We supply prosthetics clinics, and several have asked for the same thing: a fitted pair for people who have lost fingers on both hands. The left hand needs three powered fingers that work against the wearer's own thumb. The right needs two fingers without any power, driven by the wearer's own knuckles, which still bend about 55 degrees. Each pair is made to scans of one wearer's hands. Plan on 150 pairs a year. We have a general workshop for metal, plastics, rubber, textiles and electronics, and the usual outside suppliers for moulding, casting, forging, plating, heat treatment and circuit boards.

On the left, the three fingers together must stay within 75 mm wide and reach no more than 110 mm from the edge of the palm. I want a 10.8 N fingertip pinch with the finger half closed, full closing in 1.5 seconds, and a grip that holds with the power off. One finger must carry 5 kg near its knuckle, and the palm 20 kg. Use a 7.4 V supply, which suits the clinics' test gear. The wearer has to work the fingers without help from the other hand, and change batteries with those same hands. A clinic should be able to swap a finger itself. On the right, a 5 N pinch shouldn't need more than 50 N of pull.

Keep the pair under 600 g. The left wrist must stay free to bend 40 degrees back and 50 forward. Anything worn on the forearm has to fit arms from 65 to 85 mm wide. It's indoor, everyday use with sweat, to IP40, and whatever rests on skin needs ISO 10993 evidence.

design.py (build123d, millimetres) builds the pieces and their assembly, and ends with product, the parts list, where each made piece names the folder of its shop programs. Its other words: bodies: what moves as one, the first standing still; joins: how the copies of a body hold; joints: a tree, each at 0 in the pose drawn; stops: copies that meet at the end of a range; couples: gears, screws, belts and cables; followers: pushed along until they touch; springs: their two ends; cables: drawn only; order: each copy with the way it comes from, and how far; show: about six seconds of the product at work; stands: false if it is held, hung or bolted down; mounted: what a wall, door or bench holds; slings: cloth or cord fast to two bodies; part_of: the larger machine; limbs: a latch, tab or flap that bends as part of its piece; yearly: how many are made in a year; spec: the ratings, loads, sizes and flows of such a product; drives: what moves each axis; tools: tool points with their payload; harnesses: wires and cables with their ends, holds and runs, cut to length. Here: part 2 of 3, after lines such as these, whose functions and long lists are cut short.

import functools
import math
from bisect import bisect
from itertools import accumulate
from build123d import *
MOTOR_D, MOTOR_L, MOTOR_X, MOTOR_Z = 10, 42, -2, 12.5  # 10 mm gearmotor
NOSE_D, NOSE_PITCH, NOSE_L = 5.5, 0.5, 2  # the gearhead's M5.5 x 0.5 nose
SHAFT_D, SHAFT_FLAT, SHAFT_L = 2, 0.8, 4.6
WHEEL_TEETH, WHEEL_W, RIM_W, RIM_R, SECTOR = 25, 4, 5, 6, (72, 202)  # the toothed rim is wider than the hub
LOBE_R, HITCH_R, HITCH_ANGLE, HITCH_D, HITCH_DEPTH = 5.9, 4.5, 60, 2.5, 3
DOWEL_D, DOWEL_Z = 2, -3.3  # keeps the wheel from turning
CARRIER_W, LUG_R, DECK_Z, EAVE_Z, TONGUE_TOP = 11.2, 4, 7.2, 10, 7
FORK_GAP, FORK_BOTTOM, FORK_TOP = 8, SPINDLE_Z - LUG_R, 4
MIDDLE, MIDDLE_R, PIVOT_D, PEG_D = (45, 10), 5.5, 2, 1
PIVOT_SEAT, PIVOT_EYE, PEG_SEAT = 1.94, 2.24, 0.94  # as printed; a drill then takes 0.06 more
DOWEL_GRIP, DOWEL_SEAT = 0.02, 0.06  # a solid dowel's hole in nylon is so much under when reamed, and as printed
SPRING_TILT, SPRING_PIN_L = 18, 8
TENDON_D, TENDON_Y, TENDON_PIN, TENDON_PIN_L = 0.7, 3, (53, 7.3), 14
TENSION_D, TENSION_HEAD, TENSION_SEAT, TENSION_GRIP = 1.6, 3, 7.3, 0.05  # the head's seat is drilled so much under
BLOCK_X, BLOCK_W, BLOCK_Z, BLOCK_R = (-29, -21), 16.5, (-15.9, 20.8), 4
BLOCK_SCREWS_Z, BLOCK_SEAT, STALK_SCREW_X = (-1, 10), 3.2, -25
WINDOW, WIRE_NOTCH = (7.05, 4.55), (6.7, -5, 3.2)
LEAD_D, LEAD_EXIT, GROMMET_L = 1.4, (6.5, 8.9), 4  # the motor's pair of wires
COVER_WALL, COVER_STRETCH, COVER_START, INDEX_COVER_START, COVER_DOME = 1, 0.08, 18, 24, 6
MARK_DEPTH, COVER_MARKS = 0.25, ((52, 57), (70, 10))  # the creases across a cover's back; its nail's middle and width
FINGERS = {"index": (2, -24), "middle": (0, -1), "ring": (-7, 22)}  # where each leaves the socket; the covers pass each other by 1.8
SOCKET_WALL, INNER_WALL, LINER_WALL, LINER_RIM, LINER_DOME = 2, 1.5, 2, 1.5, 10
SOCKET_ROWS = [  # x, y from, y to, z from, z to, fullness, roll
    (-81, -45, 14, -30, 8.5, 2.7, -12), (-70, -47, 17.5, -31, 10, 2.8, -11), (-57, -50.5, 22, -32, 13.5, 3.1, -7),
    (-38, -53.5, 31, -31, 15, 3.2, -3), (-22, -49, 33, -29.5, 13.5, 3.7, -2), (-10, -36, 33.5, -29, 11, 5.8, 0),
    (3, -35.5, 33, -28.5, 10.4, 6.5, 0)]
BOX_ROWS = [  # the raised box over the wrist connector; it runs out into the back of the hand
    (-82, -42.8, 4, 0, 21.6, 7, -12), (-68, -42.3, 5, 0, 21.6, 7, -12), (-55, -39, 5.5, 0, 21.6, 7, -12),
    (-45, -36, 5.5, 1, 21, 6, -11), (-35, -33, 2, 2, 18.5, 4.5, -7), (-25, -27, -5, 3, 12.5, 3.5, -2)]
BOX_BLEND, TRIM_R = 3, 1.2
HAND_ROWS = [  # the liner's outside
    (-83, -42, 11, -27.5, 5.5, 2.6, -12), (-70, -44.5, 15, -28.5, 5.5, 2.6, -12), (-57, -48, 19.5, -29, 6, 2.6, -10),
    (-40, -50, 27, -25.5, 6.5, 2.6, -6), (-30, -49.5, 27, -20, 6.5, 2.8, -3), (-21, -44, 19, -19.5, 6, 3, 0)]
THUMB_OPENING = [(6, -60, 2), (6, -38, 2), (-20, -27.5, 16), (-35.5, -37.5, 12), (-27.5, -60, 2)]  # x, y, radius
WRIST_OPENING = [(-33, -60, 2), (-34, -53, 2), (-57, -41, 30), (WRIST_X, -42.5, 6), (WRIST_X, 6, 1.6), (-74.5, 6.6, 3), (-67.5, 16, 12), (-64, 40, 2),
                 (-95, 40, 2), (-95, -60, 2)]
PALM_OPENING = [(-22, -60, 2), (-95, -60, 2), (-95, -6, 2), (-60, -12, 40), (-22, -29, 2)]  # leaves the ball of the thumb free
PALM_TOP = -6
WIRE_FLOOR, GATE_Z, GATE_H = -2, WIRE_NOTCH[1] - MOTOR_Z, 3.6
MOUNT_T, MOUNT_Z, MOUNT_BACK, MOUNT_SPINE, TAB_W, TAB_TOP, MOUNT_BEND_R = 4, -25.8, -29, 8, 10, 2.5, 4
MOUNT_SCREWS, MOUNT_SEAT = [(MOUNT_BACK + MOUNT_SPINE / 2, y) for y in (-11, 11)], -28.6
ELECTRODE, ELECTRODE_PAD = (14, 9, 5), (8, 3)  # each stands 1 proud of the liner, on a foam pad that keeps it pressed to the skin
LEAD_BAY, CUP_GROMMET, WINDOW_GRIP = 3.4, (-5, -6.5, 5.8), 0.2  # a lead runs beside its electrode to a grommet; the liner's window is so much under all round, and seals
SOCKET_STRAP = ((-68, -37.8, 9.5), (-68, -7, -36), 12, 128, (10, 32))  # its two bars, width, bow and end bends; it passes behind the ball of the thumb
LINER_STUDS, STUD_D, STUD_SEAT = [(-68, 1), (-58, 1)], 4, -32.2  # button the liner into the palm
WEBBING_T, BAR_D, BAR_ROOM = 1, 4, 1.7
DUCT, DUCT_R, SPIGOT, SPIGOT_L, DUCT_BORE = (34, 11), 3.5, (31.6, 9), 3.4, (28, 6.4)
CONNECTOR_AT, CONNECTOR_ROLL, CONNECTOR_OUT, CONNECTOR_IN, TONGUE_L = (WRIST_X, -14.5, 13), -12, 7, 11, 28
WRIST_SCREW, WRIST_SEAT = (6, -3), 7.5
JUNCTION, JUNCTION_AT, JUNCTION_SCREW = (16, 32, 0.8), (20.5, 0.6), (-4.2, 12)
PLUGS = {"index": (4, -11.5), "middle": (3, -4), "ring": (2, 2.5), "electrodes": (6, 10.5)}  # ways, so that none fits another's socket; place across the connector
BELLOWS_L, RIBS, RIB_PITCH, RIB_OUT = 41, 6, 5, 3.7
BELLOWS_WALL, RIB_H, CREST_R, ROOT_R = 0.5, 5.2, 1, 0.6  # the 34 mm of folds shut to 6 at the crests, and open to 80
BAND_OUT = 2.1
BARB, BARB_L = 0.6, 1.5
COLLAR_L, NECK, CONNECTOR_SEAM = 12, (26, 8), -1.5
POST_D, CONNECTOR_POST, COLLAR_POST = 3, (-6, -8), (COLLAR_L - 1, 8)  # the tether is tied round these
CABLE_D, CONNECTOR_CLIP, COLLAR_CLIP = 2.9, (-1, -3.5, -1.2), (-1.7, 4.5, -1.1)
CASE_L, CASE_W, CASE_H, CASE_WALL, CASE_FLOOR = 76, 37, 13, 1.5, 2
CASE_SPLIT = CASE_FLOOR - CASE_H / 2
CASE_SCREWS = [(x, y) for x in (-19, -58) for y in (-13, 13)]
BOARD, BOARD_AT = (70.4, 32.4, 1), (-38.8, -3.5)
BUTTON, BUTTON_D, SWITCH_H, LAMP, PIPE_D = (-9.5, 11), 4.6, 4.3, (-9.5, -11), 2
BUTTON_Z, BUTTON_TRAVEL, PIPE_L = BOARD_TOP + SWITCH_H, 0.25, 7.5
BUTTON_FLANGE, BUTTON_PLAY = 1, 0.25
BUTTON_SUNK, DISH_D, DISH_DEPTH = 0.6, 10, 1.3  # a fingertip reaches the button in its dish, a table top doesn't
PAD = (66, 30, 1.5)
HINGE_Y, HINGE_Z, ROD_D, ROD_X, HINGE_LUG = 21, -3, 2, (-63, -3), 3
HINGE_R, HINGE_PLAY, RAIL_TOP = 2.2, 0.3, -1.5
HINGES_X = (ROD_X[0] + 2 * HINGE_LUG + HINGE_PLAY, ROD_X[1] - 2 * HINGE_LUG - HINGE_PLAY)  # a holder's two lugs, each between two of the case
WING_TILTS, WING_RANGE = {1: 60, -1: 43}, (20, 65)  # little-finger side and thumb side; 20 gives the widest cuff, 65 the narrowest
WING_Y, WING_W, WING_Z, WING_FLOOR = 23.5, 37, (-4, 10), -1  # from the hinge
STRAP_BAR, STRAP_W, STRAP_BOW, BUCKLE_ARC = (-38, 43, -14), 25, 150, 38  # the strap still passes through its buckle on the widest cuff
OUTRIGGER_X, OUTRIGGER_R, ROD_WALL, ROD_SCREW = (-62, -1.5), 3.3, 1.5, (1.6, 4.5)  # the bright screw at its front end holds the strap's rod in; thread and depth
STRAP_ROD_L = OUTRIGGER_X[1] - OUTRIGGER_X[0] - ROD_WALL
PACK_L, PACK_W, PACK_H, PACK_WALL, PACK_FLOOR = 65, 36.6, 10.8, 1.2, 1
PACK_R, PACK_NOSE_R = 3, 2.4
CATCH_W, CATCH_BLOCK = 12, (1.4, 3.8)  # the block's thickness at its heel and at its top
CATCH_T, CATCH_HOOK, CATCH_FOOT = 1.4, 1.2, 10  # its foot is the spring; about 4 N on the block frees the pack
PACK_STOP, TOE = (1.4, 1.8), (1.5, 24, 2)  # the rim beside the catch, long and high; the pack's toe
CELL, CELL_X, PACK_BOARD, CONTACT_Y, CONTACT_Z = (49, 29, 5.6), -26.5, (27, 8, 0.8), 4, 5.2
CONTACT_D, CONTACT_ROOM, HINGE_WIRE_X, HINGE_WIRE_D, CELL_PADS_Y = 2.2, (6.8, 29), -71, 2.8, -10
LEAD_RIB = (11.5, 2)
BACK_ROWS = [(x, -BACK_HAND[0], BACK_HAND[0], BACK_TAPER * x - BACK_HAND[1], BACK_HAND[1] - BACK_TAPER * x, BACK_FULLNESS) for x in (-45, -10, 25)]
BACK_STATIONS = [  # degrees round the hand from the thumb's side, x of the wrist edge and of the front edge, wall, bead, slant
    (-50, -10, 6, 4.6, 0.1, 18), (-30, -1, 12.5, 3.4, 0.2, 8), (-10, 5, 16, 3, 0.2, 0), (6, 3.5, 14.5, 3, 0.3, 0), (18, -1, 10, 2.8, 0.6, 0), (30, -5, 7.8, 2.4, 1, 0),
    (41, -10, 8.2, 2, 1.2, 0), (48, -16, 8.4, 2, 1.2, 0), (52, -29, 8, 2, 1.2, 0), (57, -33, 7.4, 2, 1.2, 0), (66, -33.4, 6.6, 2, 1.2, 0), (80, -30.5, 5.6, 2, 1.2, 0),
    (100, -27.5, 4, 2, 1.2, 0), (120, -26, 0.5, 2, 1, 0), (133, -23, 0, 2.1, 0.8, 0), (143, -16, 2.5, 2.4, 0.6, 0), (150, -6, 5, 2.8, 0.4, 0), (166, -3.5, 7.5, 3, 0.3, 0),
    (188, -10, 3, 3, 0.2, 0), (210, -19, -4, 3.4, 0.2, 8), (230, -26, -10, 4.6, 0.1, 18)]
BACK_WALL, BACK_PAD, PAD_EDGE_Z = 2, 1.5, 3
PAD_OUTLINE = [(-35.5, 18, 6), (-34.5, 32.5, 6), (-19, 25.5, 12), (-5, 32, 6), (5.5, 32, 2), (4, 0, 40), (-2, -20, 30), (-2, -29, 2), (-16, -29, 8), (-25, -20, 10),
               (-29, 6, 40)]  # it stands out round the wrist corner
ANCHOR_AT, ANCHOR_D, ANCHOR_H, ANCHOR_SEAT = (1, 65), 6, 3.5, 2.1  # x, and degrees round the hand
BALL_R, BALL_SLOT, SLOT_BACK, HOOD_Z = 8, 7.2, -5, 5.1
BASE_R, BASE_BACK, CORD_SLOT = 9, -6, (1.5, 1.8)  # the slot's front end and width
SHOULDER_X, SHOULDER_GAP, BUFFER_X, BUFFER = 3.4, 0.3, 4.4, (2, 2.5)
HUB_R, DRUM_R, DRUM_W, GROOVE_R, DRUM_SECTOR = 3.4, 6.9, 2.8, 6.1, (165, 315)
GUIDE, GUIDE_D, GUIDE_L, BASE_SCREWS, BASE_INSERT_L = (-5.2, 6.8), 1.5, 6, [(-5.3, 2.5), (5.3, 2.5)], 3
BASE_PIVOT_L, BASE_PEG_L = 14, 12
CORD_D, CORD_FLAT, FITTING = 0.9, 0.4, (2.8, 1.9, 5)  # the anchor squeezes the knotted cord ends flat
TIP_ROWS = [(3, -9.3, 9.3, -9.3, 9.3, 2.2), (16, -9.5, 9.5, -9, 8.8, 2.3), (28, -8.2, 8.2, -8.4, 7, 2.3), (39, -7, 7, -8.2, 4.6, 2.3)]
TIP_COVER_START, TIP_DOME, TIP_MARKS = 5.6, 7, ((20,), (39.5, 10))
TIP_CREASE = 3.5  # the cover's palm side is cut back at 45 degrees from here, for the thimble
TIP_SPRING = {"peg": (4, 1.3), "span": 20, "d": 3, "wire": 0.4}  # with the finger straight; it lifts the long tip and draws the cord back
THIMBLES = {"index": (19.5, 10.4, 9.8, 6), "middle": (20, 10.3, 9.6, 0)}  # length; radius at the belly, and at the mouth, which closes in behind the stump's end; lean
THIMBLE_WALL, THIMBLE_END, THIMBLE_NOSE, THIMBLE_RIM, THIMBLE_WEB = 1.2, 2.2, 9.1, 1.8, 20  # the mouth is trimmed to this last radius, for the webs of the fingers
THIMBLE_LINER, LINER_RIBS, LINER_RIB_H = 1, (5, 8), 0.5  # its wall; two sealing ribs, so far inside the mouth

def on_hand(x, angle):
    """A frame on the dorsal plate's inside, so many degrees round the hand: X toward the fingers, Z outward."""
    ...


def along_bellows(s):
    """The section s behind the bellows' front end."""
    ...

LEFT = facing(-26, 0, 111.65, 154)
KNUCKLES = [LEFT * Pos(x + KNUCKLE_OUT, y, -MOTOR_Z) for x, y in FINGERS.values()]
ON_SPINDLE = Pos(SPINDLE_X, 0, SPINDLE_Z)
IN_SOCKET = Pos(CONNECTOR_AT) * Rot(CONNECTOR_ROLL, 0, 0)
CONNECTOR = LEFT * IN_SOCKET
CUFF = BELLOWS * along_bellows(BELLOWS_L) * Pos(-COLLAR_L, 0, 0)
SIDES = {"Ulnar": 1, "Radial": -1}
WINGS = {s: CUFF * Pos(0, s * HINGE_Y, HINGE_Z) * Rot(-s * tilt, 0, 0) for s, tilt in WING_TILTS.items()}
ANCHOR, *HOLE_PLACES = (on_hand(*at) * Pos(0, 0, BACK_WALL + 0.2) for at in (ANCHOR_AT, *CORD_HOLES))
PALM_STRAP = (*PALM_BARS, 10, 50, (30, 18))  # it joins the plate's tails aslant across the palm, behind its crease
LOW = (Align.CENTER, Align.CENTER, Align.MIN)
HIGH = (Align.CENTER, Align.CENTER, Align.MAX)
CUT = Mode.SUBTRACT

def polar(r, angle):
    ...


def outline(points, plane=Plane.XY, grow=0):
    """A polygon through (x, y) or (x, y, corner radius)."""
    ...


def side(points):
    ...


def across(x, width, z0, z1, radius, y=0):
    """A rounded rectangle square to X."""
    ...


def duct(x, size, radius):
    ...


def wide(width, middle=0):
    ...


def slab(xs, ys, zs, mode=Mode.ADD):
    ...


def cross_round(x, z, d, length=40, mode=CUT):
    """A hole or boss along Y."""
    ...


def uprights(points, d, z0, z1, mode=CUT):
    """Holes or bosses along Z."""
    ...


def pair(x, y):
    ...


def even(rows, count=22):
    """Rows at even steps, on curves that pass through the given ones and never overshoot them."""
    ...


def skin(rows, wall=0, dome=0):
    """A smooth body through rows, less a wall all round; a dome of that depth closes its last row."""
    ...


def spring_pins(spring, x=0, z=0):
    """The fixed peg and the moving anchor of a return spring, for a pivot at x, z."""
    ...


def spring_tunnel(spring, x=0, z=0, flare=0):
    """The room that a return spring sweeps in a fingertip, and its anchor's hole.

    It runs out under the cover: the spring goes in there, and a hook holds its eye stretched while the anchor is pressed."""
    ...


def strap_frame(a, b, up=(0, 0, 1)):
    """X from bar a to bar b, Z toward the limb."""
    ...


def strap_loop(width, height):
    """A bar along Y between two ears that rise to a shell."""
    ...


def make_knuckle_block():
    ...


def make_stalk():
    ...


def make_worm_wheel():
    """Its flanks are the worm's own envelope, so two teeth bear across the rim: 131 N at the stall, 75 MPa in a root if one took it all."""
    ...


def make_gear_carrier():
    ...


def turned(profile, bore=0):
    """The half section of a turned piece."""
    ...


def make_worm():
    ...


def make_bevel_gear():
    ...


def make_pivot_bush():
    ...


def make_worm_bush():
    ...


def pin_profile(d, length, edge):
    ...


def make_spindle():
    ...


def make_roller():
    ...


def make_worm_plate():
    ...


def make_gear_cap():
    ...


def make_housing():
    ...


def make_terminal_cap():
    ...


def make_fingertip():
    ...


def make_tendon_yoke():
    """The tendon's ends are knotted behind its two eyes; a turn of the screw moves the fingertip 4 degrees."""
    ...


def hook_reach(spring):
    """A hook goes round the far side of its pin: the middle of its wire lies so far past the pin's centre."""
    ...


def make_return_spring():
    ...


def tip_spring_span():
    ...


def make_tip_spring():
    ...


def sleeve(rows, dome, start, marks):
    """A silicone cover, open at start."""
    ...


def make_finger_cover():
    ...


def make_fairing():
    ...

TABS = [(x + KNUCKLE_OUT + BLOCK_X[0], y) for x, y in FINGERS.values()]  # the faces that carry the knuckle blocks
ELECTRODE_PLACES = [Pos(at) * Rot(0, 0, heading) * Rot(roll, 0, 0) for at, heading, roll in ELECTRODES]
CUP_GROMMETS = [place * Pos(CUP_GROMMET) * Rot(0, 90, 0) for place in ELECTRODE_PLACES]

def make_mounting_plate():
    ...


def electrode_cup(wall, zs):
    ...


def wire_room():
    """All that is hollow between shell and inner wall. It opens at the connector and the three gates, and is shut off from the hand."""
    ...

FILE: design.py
def make_socket():
    (x1, y1), (x2, y2), (x3, y3) = FINGERS.values()
    a, b, width, *_ = SOCKET_STRAP
    with BuildPart() as socket:
        add(skin(SOCKET_ROWS))
        add(skin(BOX_ROWS))
        box, shell = socket.faces().filter_by(GeomType.BSPLINE).sort_by(SortBy.AREA)
        fillet([e for e in box.edges() if e in shell.edges()], BOX_BLEND)
        for points in (THUMB_OPENING, WRIST_OPENING):
            extrude(outline(points), 50, both=True, mode=CUT)
        outside = socket.faces().filter_by(GeomType.BSPLINE)
        fillet([e for e in outside.edges() if e in (socket.faces() - outside).edges() and e.bounding_box().max.X < x1], TRIM_R)  # rounded trim lines
        add(Pos(b) * Rot(0, 0, 90) * strap_loop(width, 9.5))
        extrude(outline([(x1, -50), (x1, y1 + 11), (x2, y2 - 11), (x2, y3 - 10.8), (x3, y3 - 10.8), (x3, 50), (20, 50), (20, -50)]), 50, both=True, mode=CUT)
        fillet([e for e in socket.faces().sort_by(SortBy.AREA)[-1].edges() if (span := e.bounding_box()).size.X < 0.1 and span.min.X > x3 - 1 and span.size.Y > 10], 0.6)  # and the edge behind the fingers
        add(skin(HAND_ROWS, 0, LINER_DOME), mode=CUT)
        extrude(outline(PALM_OPENING, Plane.XY.offset(PALM_TOP)), -40, mode=CUT)
        add(wire_room(), mode=CUT)
        with BuildSketch(Plane.YZ.offset(a[0])):  # the strap's thumb-side bar spans a slot in the solid wall beside the connector
            with Locations(Pos(a[1:]) * Rot(0, 0, 58)):
                SlotCenterPoint((-8, 0), (0, 0), BAR_D + 2 * BAR_ROOM)
                Circle(BAR_D / 2, mode=CUT)
        extrude(amount=(width + 1) / 2, both=True, mode=CUT)
        extrude(outline([(MOUNT_BACK - 0.6, y1 + 7.5), (TABS[0][0] - MOUNT_T - MOUNT_BEND_R - 1.4, y1 - 5.4), (10, y1 - 5.4), (10, y3 + 5.4),
                         (MOUNT_BACK + MOUNT_SPINE - 0.5, y3 + 5.4), (MOUNT_BACK - 0.6, y3 - 0.6)],
                        Plane.XY.offset(MOUNT_Z - 0.02)), MOUNT_T + 0.35, mode=CUT)  # the mounting plate is bedded in epoxy here, tabs and all, and screwed
        for name, (x, y) in zip(FINGERS, TABS):
            slab((x, 10), wide(BLOCK_W + 0.8, y), (-40, -10), CUT)
            extrude(across(x, BLOCK_W + 0.8, -20, BLOCK_Z[1] - MOTOR_Z + 0.4, BLOCK_R, y), 20, mode=CUT)
            extrude(outline([(x + 1, MOUNT_Z), (x + 1, TAB_TOP + 0.6), (x - MOUNT_T - 0.4, TAB_TOP + 0.6), (x - MOUNT_T - 0.4, MOUNT_Z + 7), (x - 11, MOUNT_Z + 0.5)],
                            Plane.XZ.offset(-y)), TAB_W / 2 + 0.4, both=True, mode=CUT)
            gate = PLUGS[name][0] + 2.4  # with the block's notch, it passes the motor's plug lying flat, which a draw cord pulls on to the wrist
            extrude(across(x - 8, gate, *wide(GATE_H, GATE_Z), 0.5, y + (TAB_W + gate) / 2), 20, mode=CUT)
        with Locations(*[Pos(x, y, MOUNT_SEAT) * Rot(180, 0, 0) for x, y in MOUNT_SCREWS]):
            CounterSinkHole(1.7, 3.36, 4, 90)
        with Locations(IN_SOCKET):
            uprights([WRIST_SCREW], 4.4, 0, 15)
            uprights([WRIST_SCREW], 8.2, WRIST_SEAT, 15)
        electrode_cup(0, (-2, ELECTRODE[2] + ELECTRODE_PAD[1]))
        with Locations(*CUP_GROMMETS):
            uprights([(0, 0)], WIRE_NOTCH[2] - 0.15, -GROMMET_L - 1, 0)  # squeezes the grommet shut
        with Locations(*[Pos(x, y, STUD_SEAT - 4) * Rot(180, 0, 0) for x, y in LINER_STUDS]):
            CounterBoreHole(STUD_D / 2, STUD_D / 2 + 1, 4, 10)
    return socket.part


def liner_form():
    """The liner before the hand's room is taken out."""
    (bar_x, bar_y, _), _, width, *_ = SOCKET_STRAP
    with BuildPart() as form:
        add(skin(HAND_ROWS, 0.03, LINER_DOME))
        for points, rim in ((THUMB_OPENING, LINER_RIM), (WRIST_OPENING, LINER_RIM / 3)):
            extrude(outline(points, grow=-rim), 50, both=True, mode=CUT)
        extrude(outline(PALM_OPENING, Plane.XY.offset(PALM_TOP - LINER_RIM), -LINER_RIM), -40, mode=CUT)
        edge = bar_x + width / 2 + 1.5  # cut back where the strap passes
        extrude(outline([(-95, -50), (edge + 5, -50), (edge, bar_y + 1.5, 3), (-95, bar_y + 1.5)]), 50, both=True, mode=CUT)
        with Locations(*ELECTRODE_PLACES):
            slab(*(wide(size - 2 * WINDOW_GRIP) for size in ELECTRODE[:2]), (-4, 8), CUT)
        uprights(LINER_STUDS, STUD_D - 0.1, STUD_SEAT, -20, Mode.ADD)
        uprights(LINER_STUDS, STUD_D + 1.2, STUD_SEAT - 1.2, STUD_SEAT, Mode.ADD)
    return form.part


def make_liner():
    with BuildPart() as liner:
        add(liner_form())
        add(skin(HAND_ROWS, LINER_WALL, LINER_DOME), mode=CUT)
    return liner.part


def strap_path(a, b, bow, ends=None):
    """A strap's middle line, from the first bar as origin: start, heading, and its straights and bends (radius, angle).

    It is sewn round the first bar, bows to the second, and lies back on itself, where hook-and-loop holds it at any length.
    Round a flat limb the bow has a tighter bend at both ends."""
    eye, layer, closing, knee = (BAR_D + WEBBING_T) / 2 + 0.05, WEBBING_T + 0.05, 30, 3
    (cos, sin), (along, out) = polar(1, closing), polar(1, bow / 2)
    ramp = (eye * (1 + cos) - knee * (1 - cos) - layer) / sin
    lap = (eye + knee) * sin + ramp * cos
    half_span = math.dist(a, b) / 2 - lap * along - eye * out
    if ends:
        tight, sewn = ends
        radius = tight + (half_span - tight * out) / polar(1, bow / 2 - sewn)[1]
        there, back = [ends, (radius, bow - 2 * sewn), ends], [(tight + layer, -sewn), (radius + layer, 2 * sewn + 4 - bow)]
    else:
        tight, sewn = half_span / out, bow / 6
        there, back = [(tight, bow)], [(tight + layer, sewn + 2 - bow)]
    start = Vector(lap, eye + tight).rotate(Axis.Z, -bow / 2) + Vector(polar(tight + layer, sewn - bow / 2 - 90))
    loop = [lap, (eye, -180 - closing), ramp, (knee, closing)]
    return start, sewn - bow / 2 + 180, [(tight + layer, -sewn), *loop[::-1], *there, *loop, *back]


def strap(a, b, width, *bow):
    at, heading, steps = strap_path(a, b, *bow)
    faces = lambda: [at + Vector(polar(half, heading + 90)) for half in wide(WEBBING_T)]
    with BuildPart() as webbing:
        with BuildSketch(Plane.XZ):
            with BuildLine():
                Line(*faces())
                for step in steps:
                    if isinstance(step, tuple):
                        radius, angle = step
                        inward = math.copysign(90, angle)
                        centre = at + Vector(polar(radius, heading + inward))
                        for r in wide(WEBBING_T, radius):
                            CenterArc(centre, r, heading - inward, angle)
                        heading += angle
                        at = centre + Vector(polar(radius, heading - inward))
                    else:
                        run = Vector(polar(step, heading))
                        for start in faces():
                            Line(start, start + run)
                        at += run
                Line(*faces())
            make_face()
        extrude(amount=width / 2, both=True)
    return webbing.part


def make_socket_strap():
    return strap(*SOCKET_STRAP)


def round_pad(d, thick):
    with BuildPart() as pad:
        Cylinder(d / 2, thick, align=LOW)
    return pad.part


def make_electrode_pad():
    return round_pad(*ELECTRODE_PAD)


# ---------------------------------------------------------------- wrist and cuff
def spigot():
    """The bellows is stretched over it until the barb snaps into its groove."""
    with BuildPart() as barbed:
        extrude(duct(0, SPIGOT, DUCT_R - 1), SPIGOT_L - BARB_L)
        loft([duct(SPIGOT_L - BARB_L, [size + 2 * BARB for size in SPIGOT], DUCT_R - 1 + BARB), duct(SPIGOT_L, SPIGOT, DUCT_R - 1)])
    return barbed.part


def cable_clip(x, y, z):
    """Stands on a duct's floor, and grips the wrist cable, whose wires go in one by one."""
    with BuildSketch(Plane.YZ.offset(x)) as clip:
        with Locations((y, z)):
            Circle(CABLE_D / 2 + 0.9)
            Circle(CABLE_D / 2, mode=CUT)
            Rectangle(1.4, CABLE_D, align=(Align.CENTER, Align.MIN), mode=CUT)
    return clip.sketch


def make_wrist_connector():
    top = DUCT[1] / 2
    posts = pair(JUNCTION_AT[0] + JUNCTION_SCREW[0], JUNCTION_SCREW[1])
    with BuildPart() as connector:
        extrude(duct(-CONNECTOR_OUT, DUCT, DUCT_R), CONNECTOR_OUT + TONGUE_L)
        chamfer(connector.faces().filter_by(Axis.X).edges(), 0.5)
        extrude(duct(CONNECTOR_SEAM, DUCT, DUCT_R) - duct(CONNECTOR_SEAM, [size - 0.6 for size in DUCT], DUCT_R - 0.3), 0.25, both=True, mode=CUT)
        add(Pos(-CONNECTOR_OUT, 0, 0) * Rot(0, 0, 180) * spigot())
        slab((CONNECTOR_IN, 40), wide(40), (-10, DUCT_BORE[1] / 2), CUT)
        extrude(duct(CONNECTOR_IN, DUCT_BORE, 1.5), -30, mode=CUT)
        slab((CONNECTOR_CLIP[0] + 2, 40), wide(DUCT_BORE[0] - 6), (-10, 0), CUT)  # lays the clip open
        extrude(cable_clip(*CONNECTOR_CLIP), 1.5, both=True)
        uprights([CONNECTOR_POST], POST_D, *wide(DUCT_BORE[1]), Mode.ADD)
        uprights([WRIST_SCREW], 9, 1.2, top - 1, Mode.ADD)
        uprights([WRIST_SCREW], 5, 0, top)
        uprights(posts, 4.4, JUNCTION_AT[1], top - 1, Mode.ADD)
        uprights(posts, 1.3, 0, top - 1)
    return connector.part


def bare_board(size, holes=(), d=0):
    with BuildPart() as board:
        with BuildSketch():
            RectangleRounded(*size[:2], 1)
        extrude(amount=size[2])
        if holes:
            uprights(holes, d, 0, size[2])
    return board.part


def make_junction_board():
    return bare_board(JUNCTION, pair(*JUNCTION_SCREW), 1.8)


def make_controller_board():
    return bare_board(BOARD, [(x - BOARD_AT[0], y) for x, y in CASE_SCREWS], 2.4)


def make_pack_board():
    return bare_board(PACK_BOARD)


def bellows_form(wall=0):
    """The bellows' outside or, less a wall, its core: round crests and roots, with straight flanks between them."""
    skin_side, crest = BELLOWS_WALL / 2 - wall, RIB_OUT - BELLOWS_WALL / 2 - CREST_R
    drop, run = RIB_H - CREST_R - ROOT_R, RIB_PITCH / 2
    lean = math.degrees(math.acos((CREST_R + ROOT_R) / math.hypot(run, drop)) - math.atan2(drop, run))
    bend = lambda s, out, r: [(s + abs(r) * u, out + r * v) for u, v in (polar(1, 90 + k * (90 - lean) / 2) for k in (2, 1, 0, -1, -2))]
    if wall:  # stations: how far behind the front end, and how far outside the spigot's root
        band = [(-wall, 0), (SPIGOT_L - BARB_L - 0.3, 0), (SPIGOT_L - BARB_L - 0.05, BARB), (SPIGOT_L + 0.15, BARB)]
    else:
        band = [(0, BAND_OUT - 0.7), (0.7, BAND_OUT), (SPIGOT_L, BAND_OUT)]
    folds = [bend(BELLOWS_L / 2 + k * run, *((crest, CREST_R + skin_side) if k % 2 else (crest - drop, skin_side - ROOT_R))) for k in range(-RIBS, RIBS + 1)]
    stretches = [*([station] for station in band), *folds, *([(BELLOWS_L - s, out)] for s, out in band[::-1])]
    sections = [[along_bellows(s) * duct(0, [size + 2 * out for size in SPIGOT], DUCT_R - 1 + out).wire() for s, out in stretch] for stretch in stretches]
    flanks = [[a[-1], b[0]] for a, b in zip(sections, sections[1:])]
    with BuildPart() as form:
        add([Solid.make_loft(stretch) for stretch in sections + flanks if len(stretch) > 1])
    return form.part


def make_bellows():
    with BuildPart() as bellows:
        add(bellows_form())
        add(bellows_form(BELLOWS_WALL), mode=CUT)
    return bellows.part


def make_cuff_collar():
    neck = (CASE_SPLIT, CASE_SPLIT + NECK[1])
    with BuildPart() as collar:
        extrude(duct(0, DUCT, DUCT_R), COLLAR_L)
        fillet(collar.faces().sort_by(Axis.X)[-1].edges(), 0.8)
        add(Pos(COLLAR_L, 0, 0) * spigot())
        slab((-CASE_WALL - 0.35, 0), wide(NECK[0]), neck)
        slab((-CASE_WALL - 1.8, -CASE_WALL - 0.35), wide(NECK[0] + 5), neck)  # flange, trapped behind the lid's wall
        extrude(duct(2, DUCT_BORE, 1.5), 30, mode=CUT)
        extrude(across(-5, NECK[0] - 3, neck[0] + 1.4, neck[1] - 1.1, 1.5), 8, mode=CUT)
        extrude(cable_clip(*COLLAR_CLIP), 1.5, both=True)
        uprights([COLLAR_POST], POST_D, *wide(DUCT_BORE[1]), Mode.ADD)
    return collar.part


def case_plan(z, inset=0):
    with BuildSketch(Plane.XY.offset(z)) as plan:
        with Locations((-CASE_L / 2, 0)):
            RectangleRounded(CASE_L - 2 * inset, CASE_W - 2 * inset, max(3 - inset, 0.5))
    return plan.sketch


def make_case_lid():
    top = CASE_H / 2
    with BuildPart() as lid:
        extrude(case_plan(CASE_SPLIT), top - CASE_SPLIT)
        fillet(lid.faces().sort_by(Axis.Z)[-1].edges(), 2)
        extrude(case_plan(CASE_SPLIT, CASE_WALL), top - CASE_WALL - CASE_SPLIT, mode=CUT)
        uprights(CASE_SCREWS, 5, BOARD_AT[1] + BOARD[2], top - 1, Mode.ADD)
        uprights(CASE_SCREWS, 1.75, CASE_SPLIT, 3)
        uprights([BUTTON], DISH_D, BUTTON_Z + BUTTON_FLANGE + BUTTON_PLAY, top - 1, Mode.ADD)
        uprights([BUTTON], BUTTON_D + 0.6, 0, top)
        with Locations((*BUTTON, top)):
            Cone(DISH_D / 2 - DISH_DEPTH, DISH_D / 2, DISH_DEPTH, align=HIGH, mode=CUT)
        uprights([LAMP], PIPE_D + 2.4, 2, top - 1, Mode.ADD)
        uprights([LAMP], PIPE_D + 0.3, 0, top)
        slab((-CASE_WALL - 1, 1), wide(NECK[0] + 0.5), (CASE_SPLIT, CASE_SPLIT + NECK[1] + 0.3), CUT)
        for s in SIDES.values():
            slab((ROD_X[0] - 0.3, ROD_X[1] + 0.3), wide(CASE_WALL + 1, s * (CASE_W - CASE_WALL) / 2), (CASE_SPLIT, RAIL_TOP + 0.3), CUT)
        cross_round(HINGE_WIRE_X, 0, HINGE_WIRE_D, 50)  # notches that clamp the battery leads
        slab(wide(HINGE_WIRE_D, HINGE_WIRE_X), wide(50), (CASE_SPLIT, 0), CUT)
    return lid.part


def make_case_base():
    with BuildPart() as base:
        extrude(case_plan(-CASE_H / 2), CASE_FLOOR)
        fillet(base.faces().sort_by(Axis.Z)[0].edges(), 0.8)
        extrude(case_plan(CASE_SPLIT, CASE_WALL + 0.2), 0.8)  # lip that locates the lid
        extrude(case_plan(CASE_SPLIT, CASE_WALL + 1.2), 0.8, mode=CUT)
        slab(ROD_X, wide(CASE_W - 1), (CASE_SPLIT, CASE_SPLIT + 0.8))  # the floor is thicker from rail to rail
        slab((ROD_X[0] - 3, ROD_X[0]), wide(CASE_W - 2 * CASE_WALL - 1), (CASE_SPLIT, CASE_SPLIT + 0.8))
        slab((-5, 0), wide(NECK[0] + 6), (CASE_SPLIT, 0), CUT)
        uprights(CASE_SCREWS, 6.4, CASE_SPLIT, BOARD_AT[1], Mode.ADD)
        uprights([BUTTON], 4, CASE_SPLIT, BOARD_AT[1], Mode.ADD)
        with Locations(*[Pos(x, y, -CASE_H / 2) * Rot(180, 0, 0) for x, y in CASE_SCREWS]):
            CounterBoreHole(1.2, 2.25, 1.9)
        for s in SIDES.values():
            slab(wide(HINGE_WIRE_D - 0.3, HINGE_WIRE_X), wide(CASE_WALL, s * (CASE_W - CASE_WALL) / 2), (CASE_SPLIT, -HINGE_WIRE_D / 2))
            slab(ROD_X, wide(CASE_WALL, s * (CASE_W - CASE_WALL) / 2), (-CASE_H / 2, RAIL_TOP))  # carries the lugs, and stops the holder
        for x in (x for middle in HINGES_X for x in wide(3 * HINGE_LUG + 2 * HINGE_PLAY, middle)):
            with BuildSketch(Plane.YZ.offset(x)):
                Polygon((CASE_W / 2, CASE_SPLIT - 1.2), (HINGE_Y, HINGE_Z - 2), (HINGE_Y, RAIL_TOP), (CASE_W / 2, RAIL_TOP), align=None)
                with Locations((HINGE_Y, HINGE_Z)):
                    Circle(HINGE_R)
                    Circle(PIVOT_SEAT / 2, mode=CUT)
                mirror(about=Plane.YZ)
            extrude(amount=HINGE_LUG / 2, both=True)
    return base.part


def make_button():
    with BuildPart() as button:
        revolve(turned([(3.4, 0), (3.4, BUTTON_FLANGE), (BUTTON_D / 2, BUTTON_FLANGE), (BUTTON_D / 2, CASE_H / 2 - BUTTON_SUNK - BUTTON_Z, 0.6)]), Axis.Z)
    return button.part


def make_light_pipe():
    with BuildPart() as pipe:
        Cylinder(PIPE_D / 2, PIPE_L, align=LOW)
    return pipe.part


def make_hinge_rod():
    with BuildPart() as rod:
        revolve(turned(pin_profile(ROD_D, ROD_X[1] - ROD_X[0], 0.3)), Axis.Z)
    return rod.part


def make_strap_rod():
    """Slides through the outrigger and the strap's loop from behind, so that a worn strap can be changed."""
    thread, depth = ROD_SCREW
    with BuildPart() as rod:
        revolve(turned(pin_profile(BAR_D, STRAP_ROD_L, 0.3)), Axis.Z)
        uprights([(0, 0)], thread, STRAP_ROD_L - depth, STRAP_ROD_L)
        uprights([(0, 0)], 1.25, STRAP_ROD_L - depth - 1, STRAP_ROD_L)
    return rod.part


def make_cuff_pad():
    with BuildPart() as pad:
        with BuildSketch():
            RectangleRounded(*PAD[:2], 4)
        extrude(amount=PAD[2])
    return pad.part

def make_ulnar_holder():
    (bottom, top), (bar_x, bar_y, bar_z) = WING_Z, STRAP_BAR
    face, ledge, (inner, outer) = -PACK_L - 0.2, WING_FLOOR + PACK_H - 1.6, wide(WING_W, WING_Y)
    with BuildPart() as holder:
        extrude(across(-CASE_L, WING_W, bottom, top, 2.5, WING_Y), CASE_L + PACK_STOP[0])
        fillet(holder.faces().sort_by(Axis.X)[0].edges(), 1.5)
        corner = PACK_STOP[0] + PACK_NOSE_R
        extrude(outline([(-CASE_L - 1, inner), (PACK_STOP[0], inner, corner), (PACK_STOP[0], outer, corner), (-CASE_L - 1, outer)]), 15, both=True, mode=Mode.INTERSECT)
        rim = WING_FLOOR + PACK_STOP[1]  # the rim takes a pull toward the hand, and a pack that is turned round lands on it with its toe
        extrude(side([(face, WING_FLOOR), (0.05, WING_FLOOR), (0.4, rim), (PACK_STOP[0] + 1, rim), (PACK_STOP[0] + 1, 15), (face, 15)]), outer + 1, both=True, mode=CUT)
        for y in (inner, outer):
            slab((0, 5), wide(2 * PACK_NOSE_R, y), (WING_FLOOR, top), CUT)
        slab((-CATCH_FOOT, 5), wide(CATCH_W + 2, WING_Y), (bottom, top), CUT)
        catch = [(-CATCH_FOOT, bottom), (CATCH_BLOCK[0], bottom, 1.5), (CATCH_BLOCK[1], top + 0.4, 0.4), (0.2, top + 0.4),
                 (-CATCH_HOOK, ledge + 0.6), (-CATCH_HOOK, ledge + 0.2), (0, ledge + 0.2), (0, bottom + CATCH_T, 0.5), (-CATCH_FOOT, bottom + CATCH_T)]
        extrude(outline(catch, Plane.XZ.offset(-WING_Y)), CATCH_W / 2, both=True)
        back, front = OUTRIGGER_X
        with BuildSketch(Plane.YZ.offset(back)):  # outrigger for the strap
            Polygon((outer - 11, bottom + 0.5), (bar_y - 1.5, bar_z - 1), (bar_y + 1.7, bar_z + 1), (outer - 3, bottom + 0.5), align=None)
            with Locations((bar_y, bar_z)):
                Circle(OUTRIGGER_R)
        extrude(amount=front - back)
        with Locations(Pos(STRAP_BAR) * Rot(0, 90, 0)):
            Cylinder(BAR_D / 2 + 2.2, STRAP_W + 1, mode=CUT)
        with Locations(Pos(back, bar_y, bar_z) * Rot(0, -90, 0)):
            CounterBoreHole(ROD_SCREW[0] / 2 + 0.1, BAR_D / 2 + 0.1, STRAP_ROD_L)
        heel = Vector(0, CASE_W / 2 - HINGE_Y, -CASE_H / 2 - HINGE_Z).rotate(Axis.X, WING_RANGE[1]).Y + 0.02
        slab(ROD_X, (heel, inner + 3), (bottom, bottom + 2))  # meets the case's edge at the narrowest setting
        for x in HINGES_X:
            with BuildSketch(Plane.YZ.offset(x)):
                Circle(HINGE_R)
                Polygon((0, -2), (3, bottom + 0.5), (inner + 2, bottom + 0.5), (inner + 2, WING_FLOOR), (2.9, WING_FLOOR), (2.1, 0.6), align=None)
                Circle(ROD_D / 2 + 0.15, mode=CUT)
            extrude(amount=HINGE_LUG, both=True)
        slab(wide(CONTACT_ROOM[0], HINGE_WIRE_X), wide(CONTACT_ROOM[1], WING_Y), (bottom, top - 2), CUT)  # contact room
        slab(wide(CONTACT_ROOM[0], HINGE_WIRE_X), wide(CONTACT_ROOM[1] + 3, WING_Y), (bottom, bottom + CASE_WALL), CUT)
        cross_round(HINGE_WIRE_X, 1, HINGE_WIRE_D + 2, 2 * LEAD_RIB[0] + 1)
        slab(wide(CONTACT_ROOM[0], HINGE_WIRE_X), wide(1.2, LEAD_RIB[0]), (WING_FLOOR - 1, top - 2))  # grips the battery lead
        cross_round(HINGE_WIRE_X, LEAD_RIB[1], HINGE_WIRE_D, 2 * LEAD_RIB[0] + 7)
        slab((face - TOE[0], face), wide(TOE[1] + 0.6, WING_Y), (WING_FLOOR, WING_FLOOR + TOE[2] + 0.4), CUT)  # takes the pack's toe
        with Locations(*[Plane.YZ.offset(face) * Pos(y, WING_FLOOR + CONTACT_Z) for y in wide(2 * CONTACT_Y, WING_Y)]):
            Hole(CONTACT_D / 2 + 0.15, 4)
    return holder.part


def make_radial_holder():
    with BuildPart() as holder:
        add(make_ulnar_holder())
        mirror(about=Plane.XZ, mode=Mode.REPLACE)
    return holder.part


def make_contact_cover():
    with BuildPart() as cover:
        Box(CONTACT_ROOM[0] - 0.5, CONTACT_ROOM[1] + 2.5, CASE_WALL, align=LOW)
        fillet(cover.edges().filter_by(Axis.Z), 0.5)
    return cover.part


def pack_form(wall=0):
    """A pack's outside or, less a wall, its inside, which is open below."""
    with BuildPart() as form:
        slab((wall - PACK_L, -wall), wide(PACK_W - 2 * wall), (0, PACK_H - wall))
        fillet(form.edges().filter_by(Axis.X).group_by(Axis.Z)[-1], PACK_R - wall)
        fillet(form.faces().sort_by(Axis.X)[-1].edges().sort_by(Axis.Z)[1:], PACK_NOSE_R - wall)
    return form.part


def make_pack_shell():
    with BuildPart() as shell:
        add(pack_form())
        add(pack_form(PACK_WALL), mode=CUT)
        slab((-CATCH_HOOK - 1.6, -1), wide(CATCH_W + 3), (PACK_H - 2.8, PACK_H - 1))
        slab((-CATCH_HOOK - 0.4, 1), wide(CATCH_W + 0.6), (PACK_H - 1.6, 15), CUT)  # ledge for the catch
        extrude(side([(-PACK_L, 0), (-PACK_L, TOE[2]), (-PACK_L - TOE[0], TOE[2]), (-PACK_L - TOE[0], 0.3)]), TOE[1] / 2, both=True)  # toe
        with Locations(*[Plane.YZ.offset(-PACK_L) * Pos(y, CONTACT_Z) for y in wide(2 * CONTACT_Y)]):
            Hole(1.6, 2)
        with BuildSketch(Plane.XY.offset(PACK_H)):  # window of the low-charge lamp
            with Locations((4 - PACK_L, 0)):
                SlotOverall(2.6, 0.9, rotation=90)
        extrude(amount=-2, mode=CUT)
    return shell.part


def make_pack_floor():
    with BuildPart() as floor:
        Box(PACK_L - 2 * PACK_WALL - 0.4, PACK_W - 2 * PACK_WALL - 0.3, PACK_FLOOR, align=LOW)
        fillet(floor.edges().filter_by(Axis.Z), PACK_NOSE_R - PACK_WALL)
    return floor.part


CUFF_BARS = [tuple((CUFF.inverse() * wing * Pos(STRAP_BAR[0], s * STRAP_BAR[1], STRAP_BAR[2])).position) for s, wing in WINGS.items()]
CUFF_STRAP = (*CUFF_BARS, STRAP_W, STRAP_BOW)


def make_cuff_strap():
    return strap(*CUFF_STRAP)


def make_buckle():
    """Slides on both layers of the cuff strap, and keeps the free end from peeling."""
    start, heading, ((outer, _), *_) = strap_path(*CUFF_STRAP[:2], STRAP_BOW)
    x, z, _ = start + Vector(polar(outer, heading - 90))
    axis, middle = Axis((x, 0, z), (0, -1, 0)), z - outer + WEBBING_T / 2
    with BuildPart() as buckle:
        revolve(across(x, STRAP_W + 6, middle - 3, middle + 2.8, 1.5), axis, BUCKLE_ARC)
        revolve(across(x, STRAP_W - 2, middle - 4, middle, 0.8).rotate(axis, 6), axis, BUCKLE_ARC - 8)  # thumb plate
        revolve(across(x, STRAP_W + 1, *wide(2 * WEBBING_T + 0.4, middle), 0.4).rotate(axis, -5), axis, BUCKLE_ARC + 10, mode=CUT)
    return buckle.part


# ---------------------------------------------------------------- right hand
def plate_section(angle, back, front, wall, bead, slant):
    """From the rounded wrist edge to the rolled front edge."""
    half, r = (front - back) / 2, (wall + bead) / 2
    with BuildLine(Plane.XZ) as rim:
        Line((wall / 2 - half, 0), (half - r, 0))
        ThreePointArc((half - r, 0), (half, r), crease := (half - r - math.sqrt(wall * bead), wall))
        Line(crease, (wall / 2 - half, wall))
        ThreePointArc((wall / 2 - half, wall), (-half, wall / 2), (wall / 2 - half, 0))
    place = on_hand(back + half, angle)
    return (place * Face(rim.wire())).rotate(Axis((place * Pos(0, 0, wall / 2)).position, (0, 0, 1)), -slant)


def make_dorsal_plate():
    """One shell, that curves round both edges of the hand into the palm."""
    a, b, width, *_ = PALM_STRAP
    sections = [plate_section(*station) for station in even(BACK_STATIONS, 70)]
    with BuildPart() as end:
        cross_round(0, 0, BAR_D + 1.4, width + 6.8, Mode.ADD)
        fillet(end.edges().filter_by(GeomType.CIRCLE), 2)
    with BuildPart() as plate:
        loft(sections)
        with Locations(strap_frame(a, b), strap_frame(b, a)):  # each tail ends in a bar for the strap
            add(end.part)
            cross_round(0, 0, BAR_D + 2 * BAR_ROOM, width + 1)
            cross_round(0, 0, BAR_D, width + 2, Mode.ADD)
        with Locations(ANCHOR):
            uprights([(0, 0)], ANCHOR_D + 1, -1.2, 0, Mode.ADD)
            with Locations((2, 0)):
                uprights([(0, 0)], 2 * ANCHOR_D, 0, 5)  # the cords pass the bead here
        with Locations(*HOLE_PLACES):
            uprights([(0, 0)], CORD_D + 0.4, -5, 2)
        with Locations(ANCHOR * Pos(0, 0, -ANCHOR_SEAT) * Rot(180, 0, 0)):
            CounterSinkHole(1.35, 2.8, 5, 90)
    return plate.part


def back_pad_form():
    with BuildPart() as form:
        extrude(outline(PAD_OUTLINE, Plane.XY.offset(PAD_EDGE_Z)), 30)
        add(skin(BACK_ROWS, 0.03), mode=Mode.INTERSECT)
    return form.part


PAD_HOLE = tuple((ANCHOR * Pos(0, 0, -BACK_WALL - BACK_PAD)).position)[:2]


def make_plate_pad():
    with BuildPart() as pad:
        add(back_pad_form())
        add(skin(BACK_ROWS, BACK_PAD), mode=CUT)
        uprights([PAD_HOLE], ANCHOR_D - 1, 5, 25)  # a key reaches the anchor screw
    return pad.part


def anchor_profile():
    r = ANCHOR_D / 2
    return [(r - 1, 0), (r - 1, CORD_FLAT), (r, CORD_FLAT), (r, ANCHOR_H - 0.6), (r - 0.6, ANCHOR_H)]


def make_cord_anchor():
    with BuildPart() as anchor:
        revolve(turned(anchor_profile(), 2.5), Axis.Z)
    return anchor.part


def make_cord_fitting():
    with BuildPart() as fitting:
        revolve(turned(pin_profile(FITTING[0], FITTING[2], 0.15), FITTING[1]), Axis.Z)
    return fitting.part


def stump_frame(lean):
    """On the joint base's back; the stump lies along -X."""
    return Pos(BASE_BACK, 0, 0) * Rot(0, 0, lean)


def thimble_form(length, belly, mouth, lean, wall=0, end=0, past=0, ribs=()):
    """A barrel behind the joint base, less a wall all round and an end; its mouth is trimmed so far past the thimble's."""
    with BuildPart() as barrel:
        with BuildSketch():
            with BuildLine():
                flank = ThreePointArc((2, THIMBLE_NOSE - wall), (-0.55 * length, belly - wall), (-length - 1, mouth - wall))
                Polyline(flank @ 1, (-length - 1, 0), (2, 0), flank @ 0)
            make_face()
            for inside in ribs:
                with Locations(flank @ (1 - (inside + 1) / flank.length) + (0, 1 - LINER_RIB_H)):
                    Circle(1, mode=CUT)
        revolve(axis=Axis.X)
        uprights([(THIMBLE_WEB - length, 0)], 2 * (THIMBLE_WEB + past), -20, 20, Mode.INTERSECT)
    with BuildPart() as form:
        add(stump_frame(lean) * barrel.part)
        split(bisect_by=Plane.YZ.offset(BASE_BACK - end), keep=Keep.BOTTOM)
    return form.part


def thimble(sizes):
    """Two screws go from inside it into the joint base, and the liner covers their heads."""
    with BuildPart() as seam:  # behind the front rim
        slab(wide(0.5, BASE_BACK - THIMBLE_RIM), wide(30), wide(30))
        add(thimble_form(*sizes, MARK_DEPTH), mode=CUT)
    with BuildPart() as cup:
        add(thimble_form(*sizes))
        add(seam.part, mode=CUT)
        add(thimble_form(*sizes, THIMBLE_WALL, THIMBLE_END, 0.5), mode=CUT)
        cross_round(0, 0, 2 * (DRUM_R + 0.3), DRUM_W + 0.6)  # the drum dips into its end
        ramp = [(BASE_BACK, GUIDE[1] + GUIDE_D / 2), (BASE_BACK, 12), (BASE_BACK - 4, 12)]  # the cord's way down to the guide pin
        extrude(side(ramp), CORD_SLOT[1] / 2, both=True, mode=CUT)
        with Locations(*[Pos(BASE_BACK - THIMBLE_END, *at) * Rot(0, -90, 0) for at in BASE_SCREWS]):
            CounterSinkHole(1.1, 2.24, 3, 90)
    return cup.part


def make_index_thimble():
    return thimble(THIMBLES["index"])


def make_middle_thimble():
    return thimble(THIMBLES["middle"])


def thimble_liner_form(sizes):
    return thimble_form(*sizes, THIMBLE_WALL - COVER_STRETCH, THIMBLE_END, -0.3)


def stump_form(sizes):
    """A liner's inside: the stump, less 5% of its girth, with a round end and the grooves that form the ribs."""
    with BuildPart() as form:
        add(thimble_form(*sizes, THIMBLE_WALL + THIMBLE_LINER, THIMBLE_END + THIMBLE_LINER, 5, LINER_RIBS))
        fillet(form.faces().sort_by(Axis.X)[-1].edges(), 3)
    return form.part


def thimble_liner(sizes):
    """An airtight silicone cup that grips the stump and holds on by suction, about 10 N at half a bar; the barrel's narrow mouth keeps it in."""
    with BuildPart() as liner:
        add(thimble_liner_form(sizes))
        add(stump_form(sizes), mode=CUT)
    return liner.part


def make_index_liner():
    return thimble_liner(THIMBLES["index"])


def make_middle_liner():
    return thimble_liner(THIMBLES["middle"])


def make_joint_base():
    """The tip's tongue lands on the whole underside of its hood, and on the end of a rubber buffer that lies flush with it."""
    slot_end, slot_w = CORD_SLOT
    with BuildPart() as base:
        with BuildSketch():
            with BuildLine():
                ball = CenterArc((0, 0), BALL_R, 0, 72)
                flank = TangentArc(ball @ 1, (BASE_BACK, BASE_R), tangent=ball % 1)
                Polyline(flank @ 1, (BASE_BACK, 0), ball @ 0)
            make_face()
        revolve(axis=Axis.X)
        with BuildSketch(Plane.XZ):  # the tongue's slot
            Circle(HUB_R + 0.3)
            Polygon((-HUB_R - 0.3, 0), (SLOT_BACK, -3.5), (SLOT_BACK, -12), (12, -12), (12, HOOD_Z), (2, HOOD_Z), align=None)
        extrude(amount=BALL_SLOT / 2, both=True, mode=CUT)
        with BuildSketch(Plane.XZ):  # the drum's slot
            Circle(DRUM_R + 0.3)
            split(bisect_by=Plane.YZ.offset(2.2), keep=Keep.BOTTOM)
        extrude(amount=DRUM_W / 2 + 0.3, both=True, mode=CUT)
        slab((BASE_BACK, slot_end - slot_w / 2), wide(slot_w), (3, 12), CUT)
        uprights([(slot_end - slot_w / 2, 0)], slot_w, 3, 12)
        with BuildSketch(Plane.XZ):  # the guide pin is pressed in from behind, and the thimble shuts it in
            with Locations((GUIDE[0] - 1, GUIDE[1])):
                SlotCenterToCenter(2, GUIDE_D - DOWEL_GRIP)
        extrude(amount=GUIDE_L / 2 + 0.1, both=True, mode=CUT)
        cross_round(0, 0, PIVOT_SEAT)
        cross_round(*TIP_SPRING["peg"], PEG_SEAT)
        uprights([(BUFFER_X, 0)], BUFFER[0] + 0.1, HOOD_Z - 1, 12)
        with Locations(*[Pos(BASE_BACK, *at) * Rot(0, -90, 0) for at in BASE_SCREWS]):
            Hole(1.5, BASE_INSERT_L + 0.4)
    return base.part


def make_cord_tip():
    reach = BALL_R + SHOULDER_GAP
    with BuildPart() as tip:
        add(skin(TIP_ROWS, COVER_WALL - COVER_STRETCH, TIP_DOME))
        split(bisect_by=Plane.YZ.offset(SHOULDER_X))
        with BuildSketch(Plane.XZ):  # its shoulder cups the ball, and opens toward the palm for base and thimble
            with BuildLine():
                cup = CenterArc((0, 0), reach, 90, -72)
                Polyline(cup @ 1, (THIMBLE_NOSE + 2.7, -10), (0, -10), cup @ 0)
            make_face()
        revolve(axis=Axis.Z, mode=CUT)
        with BuildSketch(Plane.XZ):  # the cord's drum
            Circle(DRUM_R)
            Polygon((0, 0), *(polar(2 * DRUM_R, angle) for angle in (DRUM_SECTOR[0], sum(DRUM_SECTOR) / 2, DRUM_SECTOR[1])), align=None, mode=Mode.INTERSECT)
        extrude(amount=DRUM_W / 2, both=True)
        under, over = SLOT_BACK + 0.03, HOOD_Z - 0.02
        with BuildSketch(Plane.XZ):  # tongue
            Circle(HUB_R)
            Polygon((0, -HUB_R), (4, under), (reach + 3, under), (reach + 3, over), (3.2, over), (0, 0), align=None)
            with BuildSketch(mode=CUT):  # the spring's peg swings through here
                Circle(5)
                Circle(HUB_R, mode=CUT)
                Polygon((0, 0), polar(10, 6), polar(10, 60), polar(10, 120), align=None, mode=Mode.INTERSECT)
        extrude(amount=BALL_SLOT / 2 - 0.25, both=True)
        spring_tunnel(TIP_SPRING, flare=1.5)
        with BuildSketch(Plane.XZ):  # cord groove
            Polygon((-8, 4), (-8, -8), (7, -8), (7, -3.8), (0, -3.8), (0, 4), align=None)
            Circle(GROOVE_R, mode=CUT)
        extrude(amount=0.6, both=True, mode=CUT)
        cross_round(7, -3.3, 1.4, BALL_SLOT)  # the cord is tied through here
        cross_round(0, 0, PIVOT_EYE)
    return tip.part


def tip_crease():
    """What is cut from a tip cover's palm side."""
    with BuildPart() as wedge:
        extrude(side([(0, TIP_CREASE), (0, -12), (TIP_CREASE + 12, -12)]), 15, both=True)
    return wedge.part


def make_tip_cover():
    with BuildPart() as cover:
        add(sleeve(TIP_ROWS, TIP_DOME, TIP_COVER_START, TIP_MARKS))
        add(tip_crease(), mode=CUT)
    return cover.part


def make_palm_strap():
    return strap(*PALM_STRAP)


# ---------------------------------------------------------------- bought parts
def make_gearmotor():
    with BuildPart() as motor:
        Cylinder(MOTOR_D / 2, MOTOR_L, align=HIGH)
        chamfer(motor.edges().filter_by(GeomType.CIRCLE), 0.3)
        Cylinder(NOSE_D / 2, NOSE_L, align=LOW)
        with Locations((0, 0, -17.3)):
            Torus(MOTOR_D / 2, 0.15, mode=CUT)  # gearhead and motor meet here
        uprights([(0, 0)], SHAFT_D + 0.04, -3, NOSE_L)
        with Locations(Rot(0, 0, 45) * Pos(0, 0, -MOTOR_L)):
            with Locations(*pair(0, 1.2)):
                Box(1, 0.3, 1.8, align=HIGH)  # solder tags
    return motor.part


def make_gearmotor_shaft():
    with BuildPart() as shaft:
        uprights([(0, 0)], SHAFT_D, -3, SHAFT_L, Mode.ADD)
        slab((SHAFT_FLAT, 2), wide(4), (NOSE_L + 0.25, SHAFT_L), CUT)
    return shaft.part


def make_lead_grommet():
    with BuildPart() as grommet:
        Cylinder(WIRE_NOTCH[2] / 2, GROMMET_L, align=HIGH)
        Hole(LEAD_D / 2)
        slab((0, 2), wide(0.1), (-GROMMET_L, 0), CUT)  # the slit, by which it goes over the laid wires
    return grommet.part


def make_switch_body():
    with BuildPart() as body:
        Box(6, 6, SWITCH_H - 0.8, align=LOW)
        uprights([(0, 0)], 3.7, SWITCH_H - 1.6 - BUTTON_TRAVEL, SWITCH_H)
        with GridLocations(7.4, 4.5, 2, 2):
            Box(1.6, 0.7, 0.3, align=LOW)
    return body.part


def make_switch_plunger():
    with BuildPart() as plunger:
        uprights([(0, 0)], 3.5, SWITCH_H - 1.6, SWITCH_H, Mode.ADD)
    return plunger.part


def make_electrode():
    with BuildPart() as electrode:
        Box(*ELECTRODE, align=LOW)
        fillet(electrode.faces().sort_by(Axis.Z)[-1].edges(), 1)
        with GridLocations(4.6, 0, 3, 1):
            Box(2.6, 7, 0.5, align=HIGH)  # skin contacts
    return electrode.part


def make_cell():
    with BuildPart() as cell:
        Box(*CELL, align=LOW)
        fillet(cell.edges().filter_by(Axis.X), 1.6)
    return cell.part


def make_spring_contact():
    reach = PACK_WALL + 0.2  # at half its stroke
    with BuildPart() as contact:
        revolve(turned([(0.6, -3.8), (0.6, -2.8), (CONTACT_D / 2, -2.8), (CONTACT_D / 2, 0), (0.6, 0), (0.6, reach, 0.4)]), Axis.Z)
    return contact.part


def make_screw(d, length, head_d, head_h, head, key=0):
    """head: cap, dome or sunk; key: the hexagon's size, or 0 for a cross recess."""
    r, edge = d / 2, 0.12 * d
    crown = {"cap": [(r, 0), (head_d / 2, 0), (head_d / 2, head_h, edge)],
             "dome": [(r, 0), (head_d / 2, 0), (head_d / 2, 0.2 * head_h), (0.4 * head_d, 0.72 * head_h, head_h), (0.24 * head_d, head_h)],
             "sunk": [(r, r - head_d / 2), (head_d / 2, 0)]}[head]
    with BuildPart() as screw:
        revolve(turned([(r - edge, -length), (r, edge - length), *crown]), Axis.Z)
        with BuildSketch(Plane.XY.offset(head_h)):
            if key:
                RegularPolygon(key / 2, 6, major_radius=False)
            else:
                Rectangle(0.5 * head_d, 0.13 * head_d)
                Rectangle(0.13 * head_d, 0.5 * head_d)
        extrude(amount=-0.4 * d, mode=CUT)
    return screw.part


def make_dowel(d, length):
    with BuildPart() as dowel:
        revolve(turned(pin_profile(d, length, d / 10)), Axis.Z)
    return dowel.part


def make_spring_pin(d, length):
    with BuildPart() as pin:
        revolve(turned(pin_profile(d, length, d / 10), d / 2), Axis.Z)
    return pin.part


def make_stop_buffer():
    """Trimmed flush with the base's ball, so that the tip's shoulder passes over it."""
    with BuildPart() as buffer:
        add(round_pad(*BUFFER))
        with Locations((-BUFFER_X, 0, -HOOD_Z)):
            Sphere(BALL_R, mode=Mode.INTERSECT)
    return buffer.part


def make_insert(d, length):
    with BuildPart() as insert:
        Cylinder((d + 1) / 2, length, align=HIGH)
        Hole(d / 2)
    return insert.part


# ---------------------------------------------------------------- places
def point(frame, *p):
    return [round(v, 3) for v in (frame * Pos(*p)).position]


def way(frame, *v):
    return [round(c, 6) for c in ((frame * Pos(*v)).position - frame.position).normalized()]


def shift(frame, *v):
    return [round(c, 4) for c in (frame * Pos(*v)).position - frame.position]


def crosswise(x, z, length):
    """A pin along Y, centred on the finger."""
    return Pos(x, length / 2, z) * Rot(90, 0, 0)


def spring_place(spring, x=0, z=0):
    peg = spring_pins(spring, x, z)[0]
    return Pos(peg[0], 0, peg[1]) * Rot(0, 90 + SPRING_TILT, 0) * Pos(0, 0, -hook_reach(spring))


FLIP, FORWARD, BACKWARD = Rot(180, 0, 0), Rot(0, 90, 0), Rot(0, -90, 0) * Rot(0, 0, 90)
MOTOR_PLACE = Pos(MOTOR_X, 0, MOTOR_Z) * BACKWARD
JUNCTION_PLACE = CONNECTOR * Pos(JUNCTION_AT[0], 0, JUNCTION_AT[1]) * FLIP
PACK_BOARD_PLACE = Location(Plane.YZ.offset(PACK_WALL - PACK_L)) * Pos(0, CONTACT_Z)
TIP_SPRING_PLACE = Location(Plane.XZ) * Location(Plane(TIP_SPRING["peg"], z_dir=tip_spring_span())) * Pos(0, 0, -hook_reach(TIP_SPRING))
STRAP_PLACE = CUFF * strap_frame(*CUFF_STRAP[:2])

if __name__ == "__main__":
    block, stalk, wheel, carrier, worm, bevel = make_knuckle_block(), make_stalk(), make_worm_wheel(), make_gear_carrier(), make_worm(), make_bevel_gear()
    pivot_bush, worm_bush, spindle, roller, worm_plate = make_pivot_bush(), make_worm_bush(), make_spindle(), make_roller(), make_worm_plate()
    gear_cap, housing, terminal_cap, fingertip, yoke = make_gear_cap(), make_housing(), make_terminal_cap(), make_fingertip(), make_tendon_yoke()
    spring, cover, fairing, motor, motor_shaft = make_return_spring(), make_finger_cover(), make_fairing(), make_gearmotor(), make_gearmotor_shaft()
    electrode, rod, contact, contact_cover = make_electrode(), make_hinge_rod(), make_spring_contact(), make_contact_cover()
    pack_shell, pack_floor, pack_board, cell, grommet = make_pack_shell(), make_pack_floor(), make_pack_board(), make_cell(), make_lead_grommet()
    joint_base, cord_tip, tip_cover, fitting, tip_spring = make_joint_base(), make_cord_tip(), make_tip_cover(), make_cord_fitting(), make_tip_spring()
    pan_screw, plate_screw, tiny_screw = make_screw(1.6, 4, 3.2, 1.3, "dome"), make_screw(1.6, 5, 3.2, 1.3, "dome"), make_screw(1.2, 4, 2.3, 1, "dome")
    board_screw, case_screw = make_screw(1.6, 4, 3, 1.3, "dome"), make_screw(2.2, 6.5, 4.2, 1.8, "dome")
    block_screw, tension_screw = make_screw(3, 8, 5.5, 3, "cap", 2.5), make_screw(TENSION_D, 8, TENSION_HEAD, 1.6, "cap", 1.5)
    sunk_screw, cap_screw = make_screw(2.5, 6, 5.6, 0, "sunk", 1.5), make_screw(2, 4, 4.48, 0, "sunk", 1.3)
    mount_screw, base_screw = make_screw(3, 6, 6.72, 0, "sunk", 2), make_screw(2, 5, 4.48, 0, "sunk", 1.3)
    wheel_dowel, pivot_pin, thimble_insert = make_dowel(DOWEL_D, 6), make_spring_pin(PIVOT_SEAT + 0.1, 18), make_insert(2, BASE_INSERT_L)
    roller_pin, tendon_pin, guide_pin = make_dowel(PEG_D, 10), make_dowel(PIVOT_D, TENDON_PIN_L), make_dowel(GUIDE_D, GUIDE_L)
    electrode_pad, strap_rod, buffer, base_pivot = make_electrode_pad(), make_strap_rod(), make_stop_buffer(), make_spring_pin(PIVOT_SEAT + 0.1, BASE_PIVOT_L)
    hitch_pin, peg, base_pin = make_spring_pin(PEG_D + 0.1, WHEEL_W), make_spring_pin(PEG_D, SPRING_PIN_L), make_spring_pin(PEG_D, BASE_PEG_L)

    assembly = Compound(children=[
        LEFT * make_socket(),  # Socket-1
        LEFT * make_liner(),  # Liner-1
        LEFT * make_mounting_plate(),  # Mounting plate-1
        *[LEFT * Pos(x, y, MOUNT_SEAT) * FLIP * mount_screw for x, y in MOUNT_SCREWS],  # Mount screw
        LEFT * strap_frame(*SOCKET_STRAP[:2]) * make_socket_strap(),  # Socket strap-1
        *[LEFT * place * electrode for place in ELECTRODE_PLACES],  # Electrode
        *[LEFT * place * Pos(0, 0, ELECTRODE[2]) * electrode_pad for place in ELECTRODE_PLACES],  # Electrode pad
        *[k * block for k in KNUCKLES],  # Knuckle block
        *[k * Pos(BLOCK_X[1] - BLOCK_SEAT, 0, z) * FORWARD * block_screw for k in KNUCKLES for z in BLOCK_SCREWS_Z],  # Block screw
        *[k * Pos(BLOCK_X[1], *WIRE_NOTCH[:2]) * FORWARD * grommet for k in KNUCKLES],  # Lead grommet
        *[LEFT * place * grommet for place in CUP_GROMMETS],  # Lead grommet
        *[k * stalk for k in KNUCKLES],  # Stalk
        *[k * Pos(STALK_SCREW_X, 0, BLOCK_Z[0]) * FLIP * sunk_screw for k in KNUCKLES],  # Stalk screw
        *[k * ON_SPINDLE * Rot(90, 0, 0) * wheel for k in KNUCKLES],  # Worm wheel
        *[k * ON_SPINDLE * crosswise(0, DOWEL_Z, 6) * wheel_dowel for k in KNUCKLES],  # Wheel dowel
        *[k * ON_SPINDLE * crosswise(*polar(HITCH_R, HITCH_ANGLE), WHEEL_W) * hitch_pin for k in KNUCKLES],  # Hitch pin
        *[k * ON_SPINDLE * crosswise(0, 0, CARRIER_W) * spindle for k in KNUCKLES],  # Spindle
        *[k * carrier for k in KNUCKLES],  # Gear carrier
        *[k * ON_SPINDLE * Pos(0, s * FORK_GAP / 2, 0) * Rot(-s * 90, 0, 0) * pivot_bush for k in KNUCKLES for s in (-1, 1)],  # Pivot bush
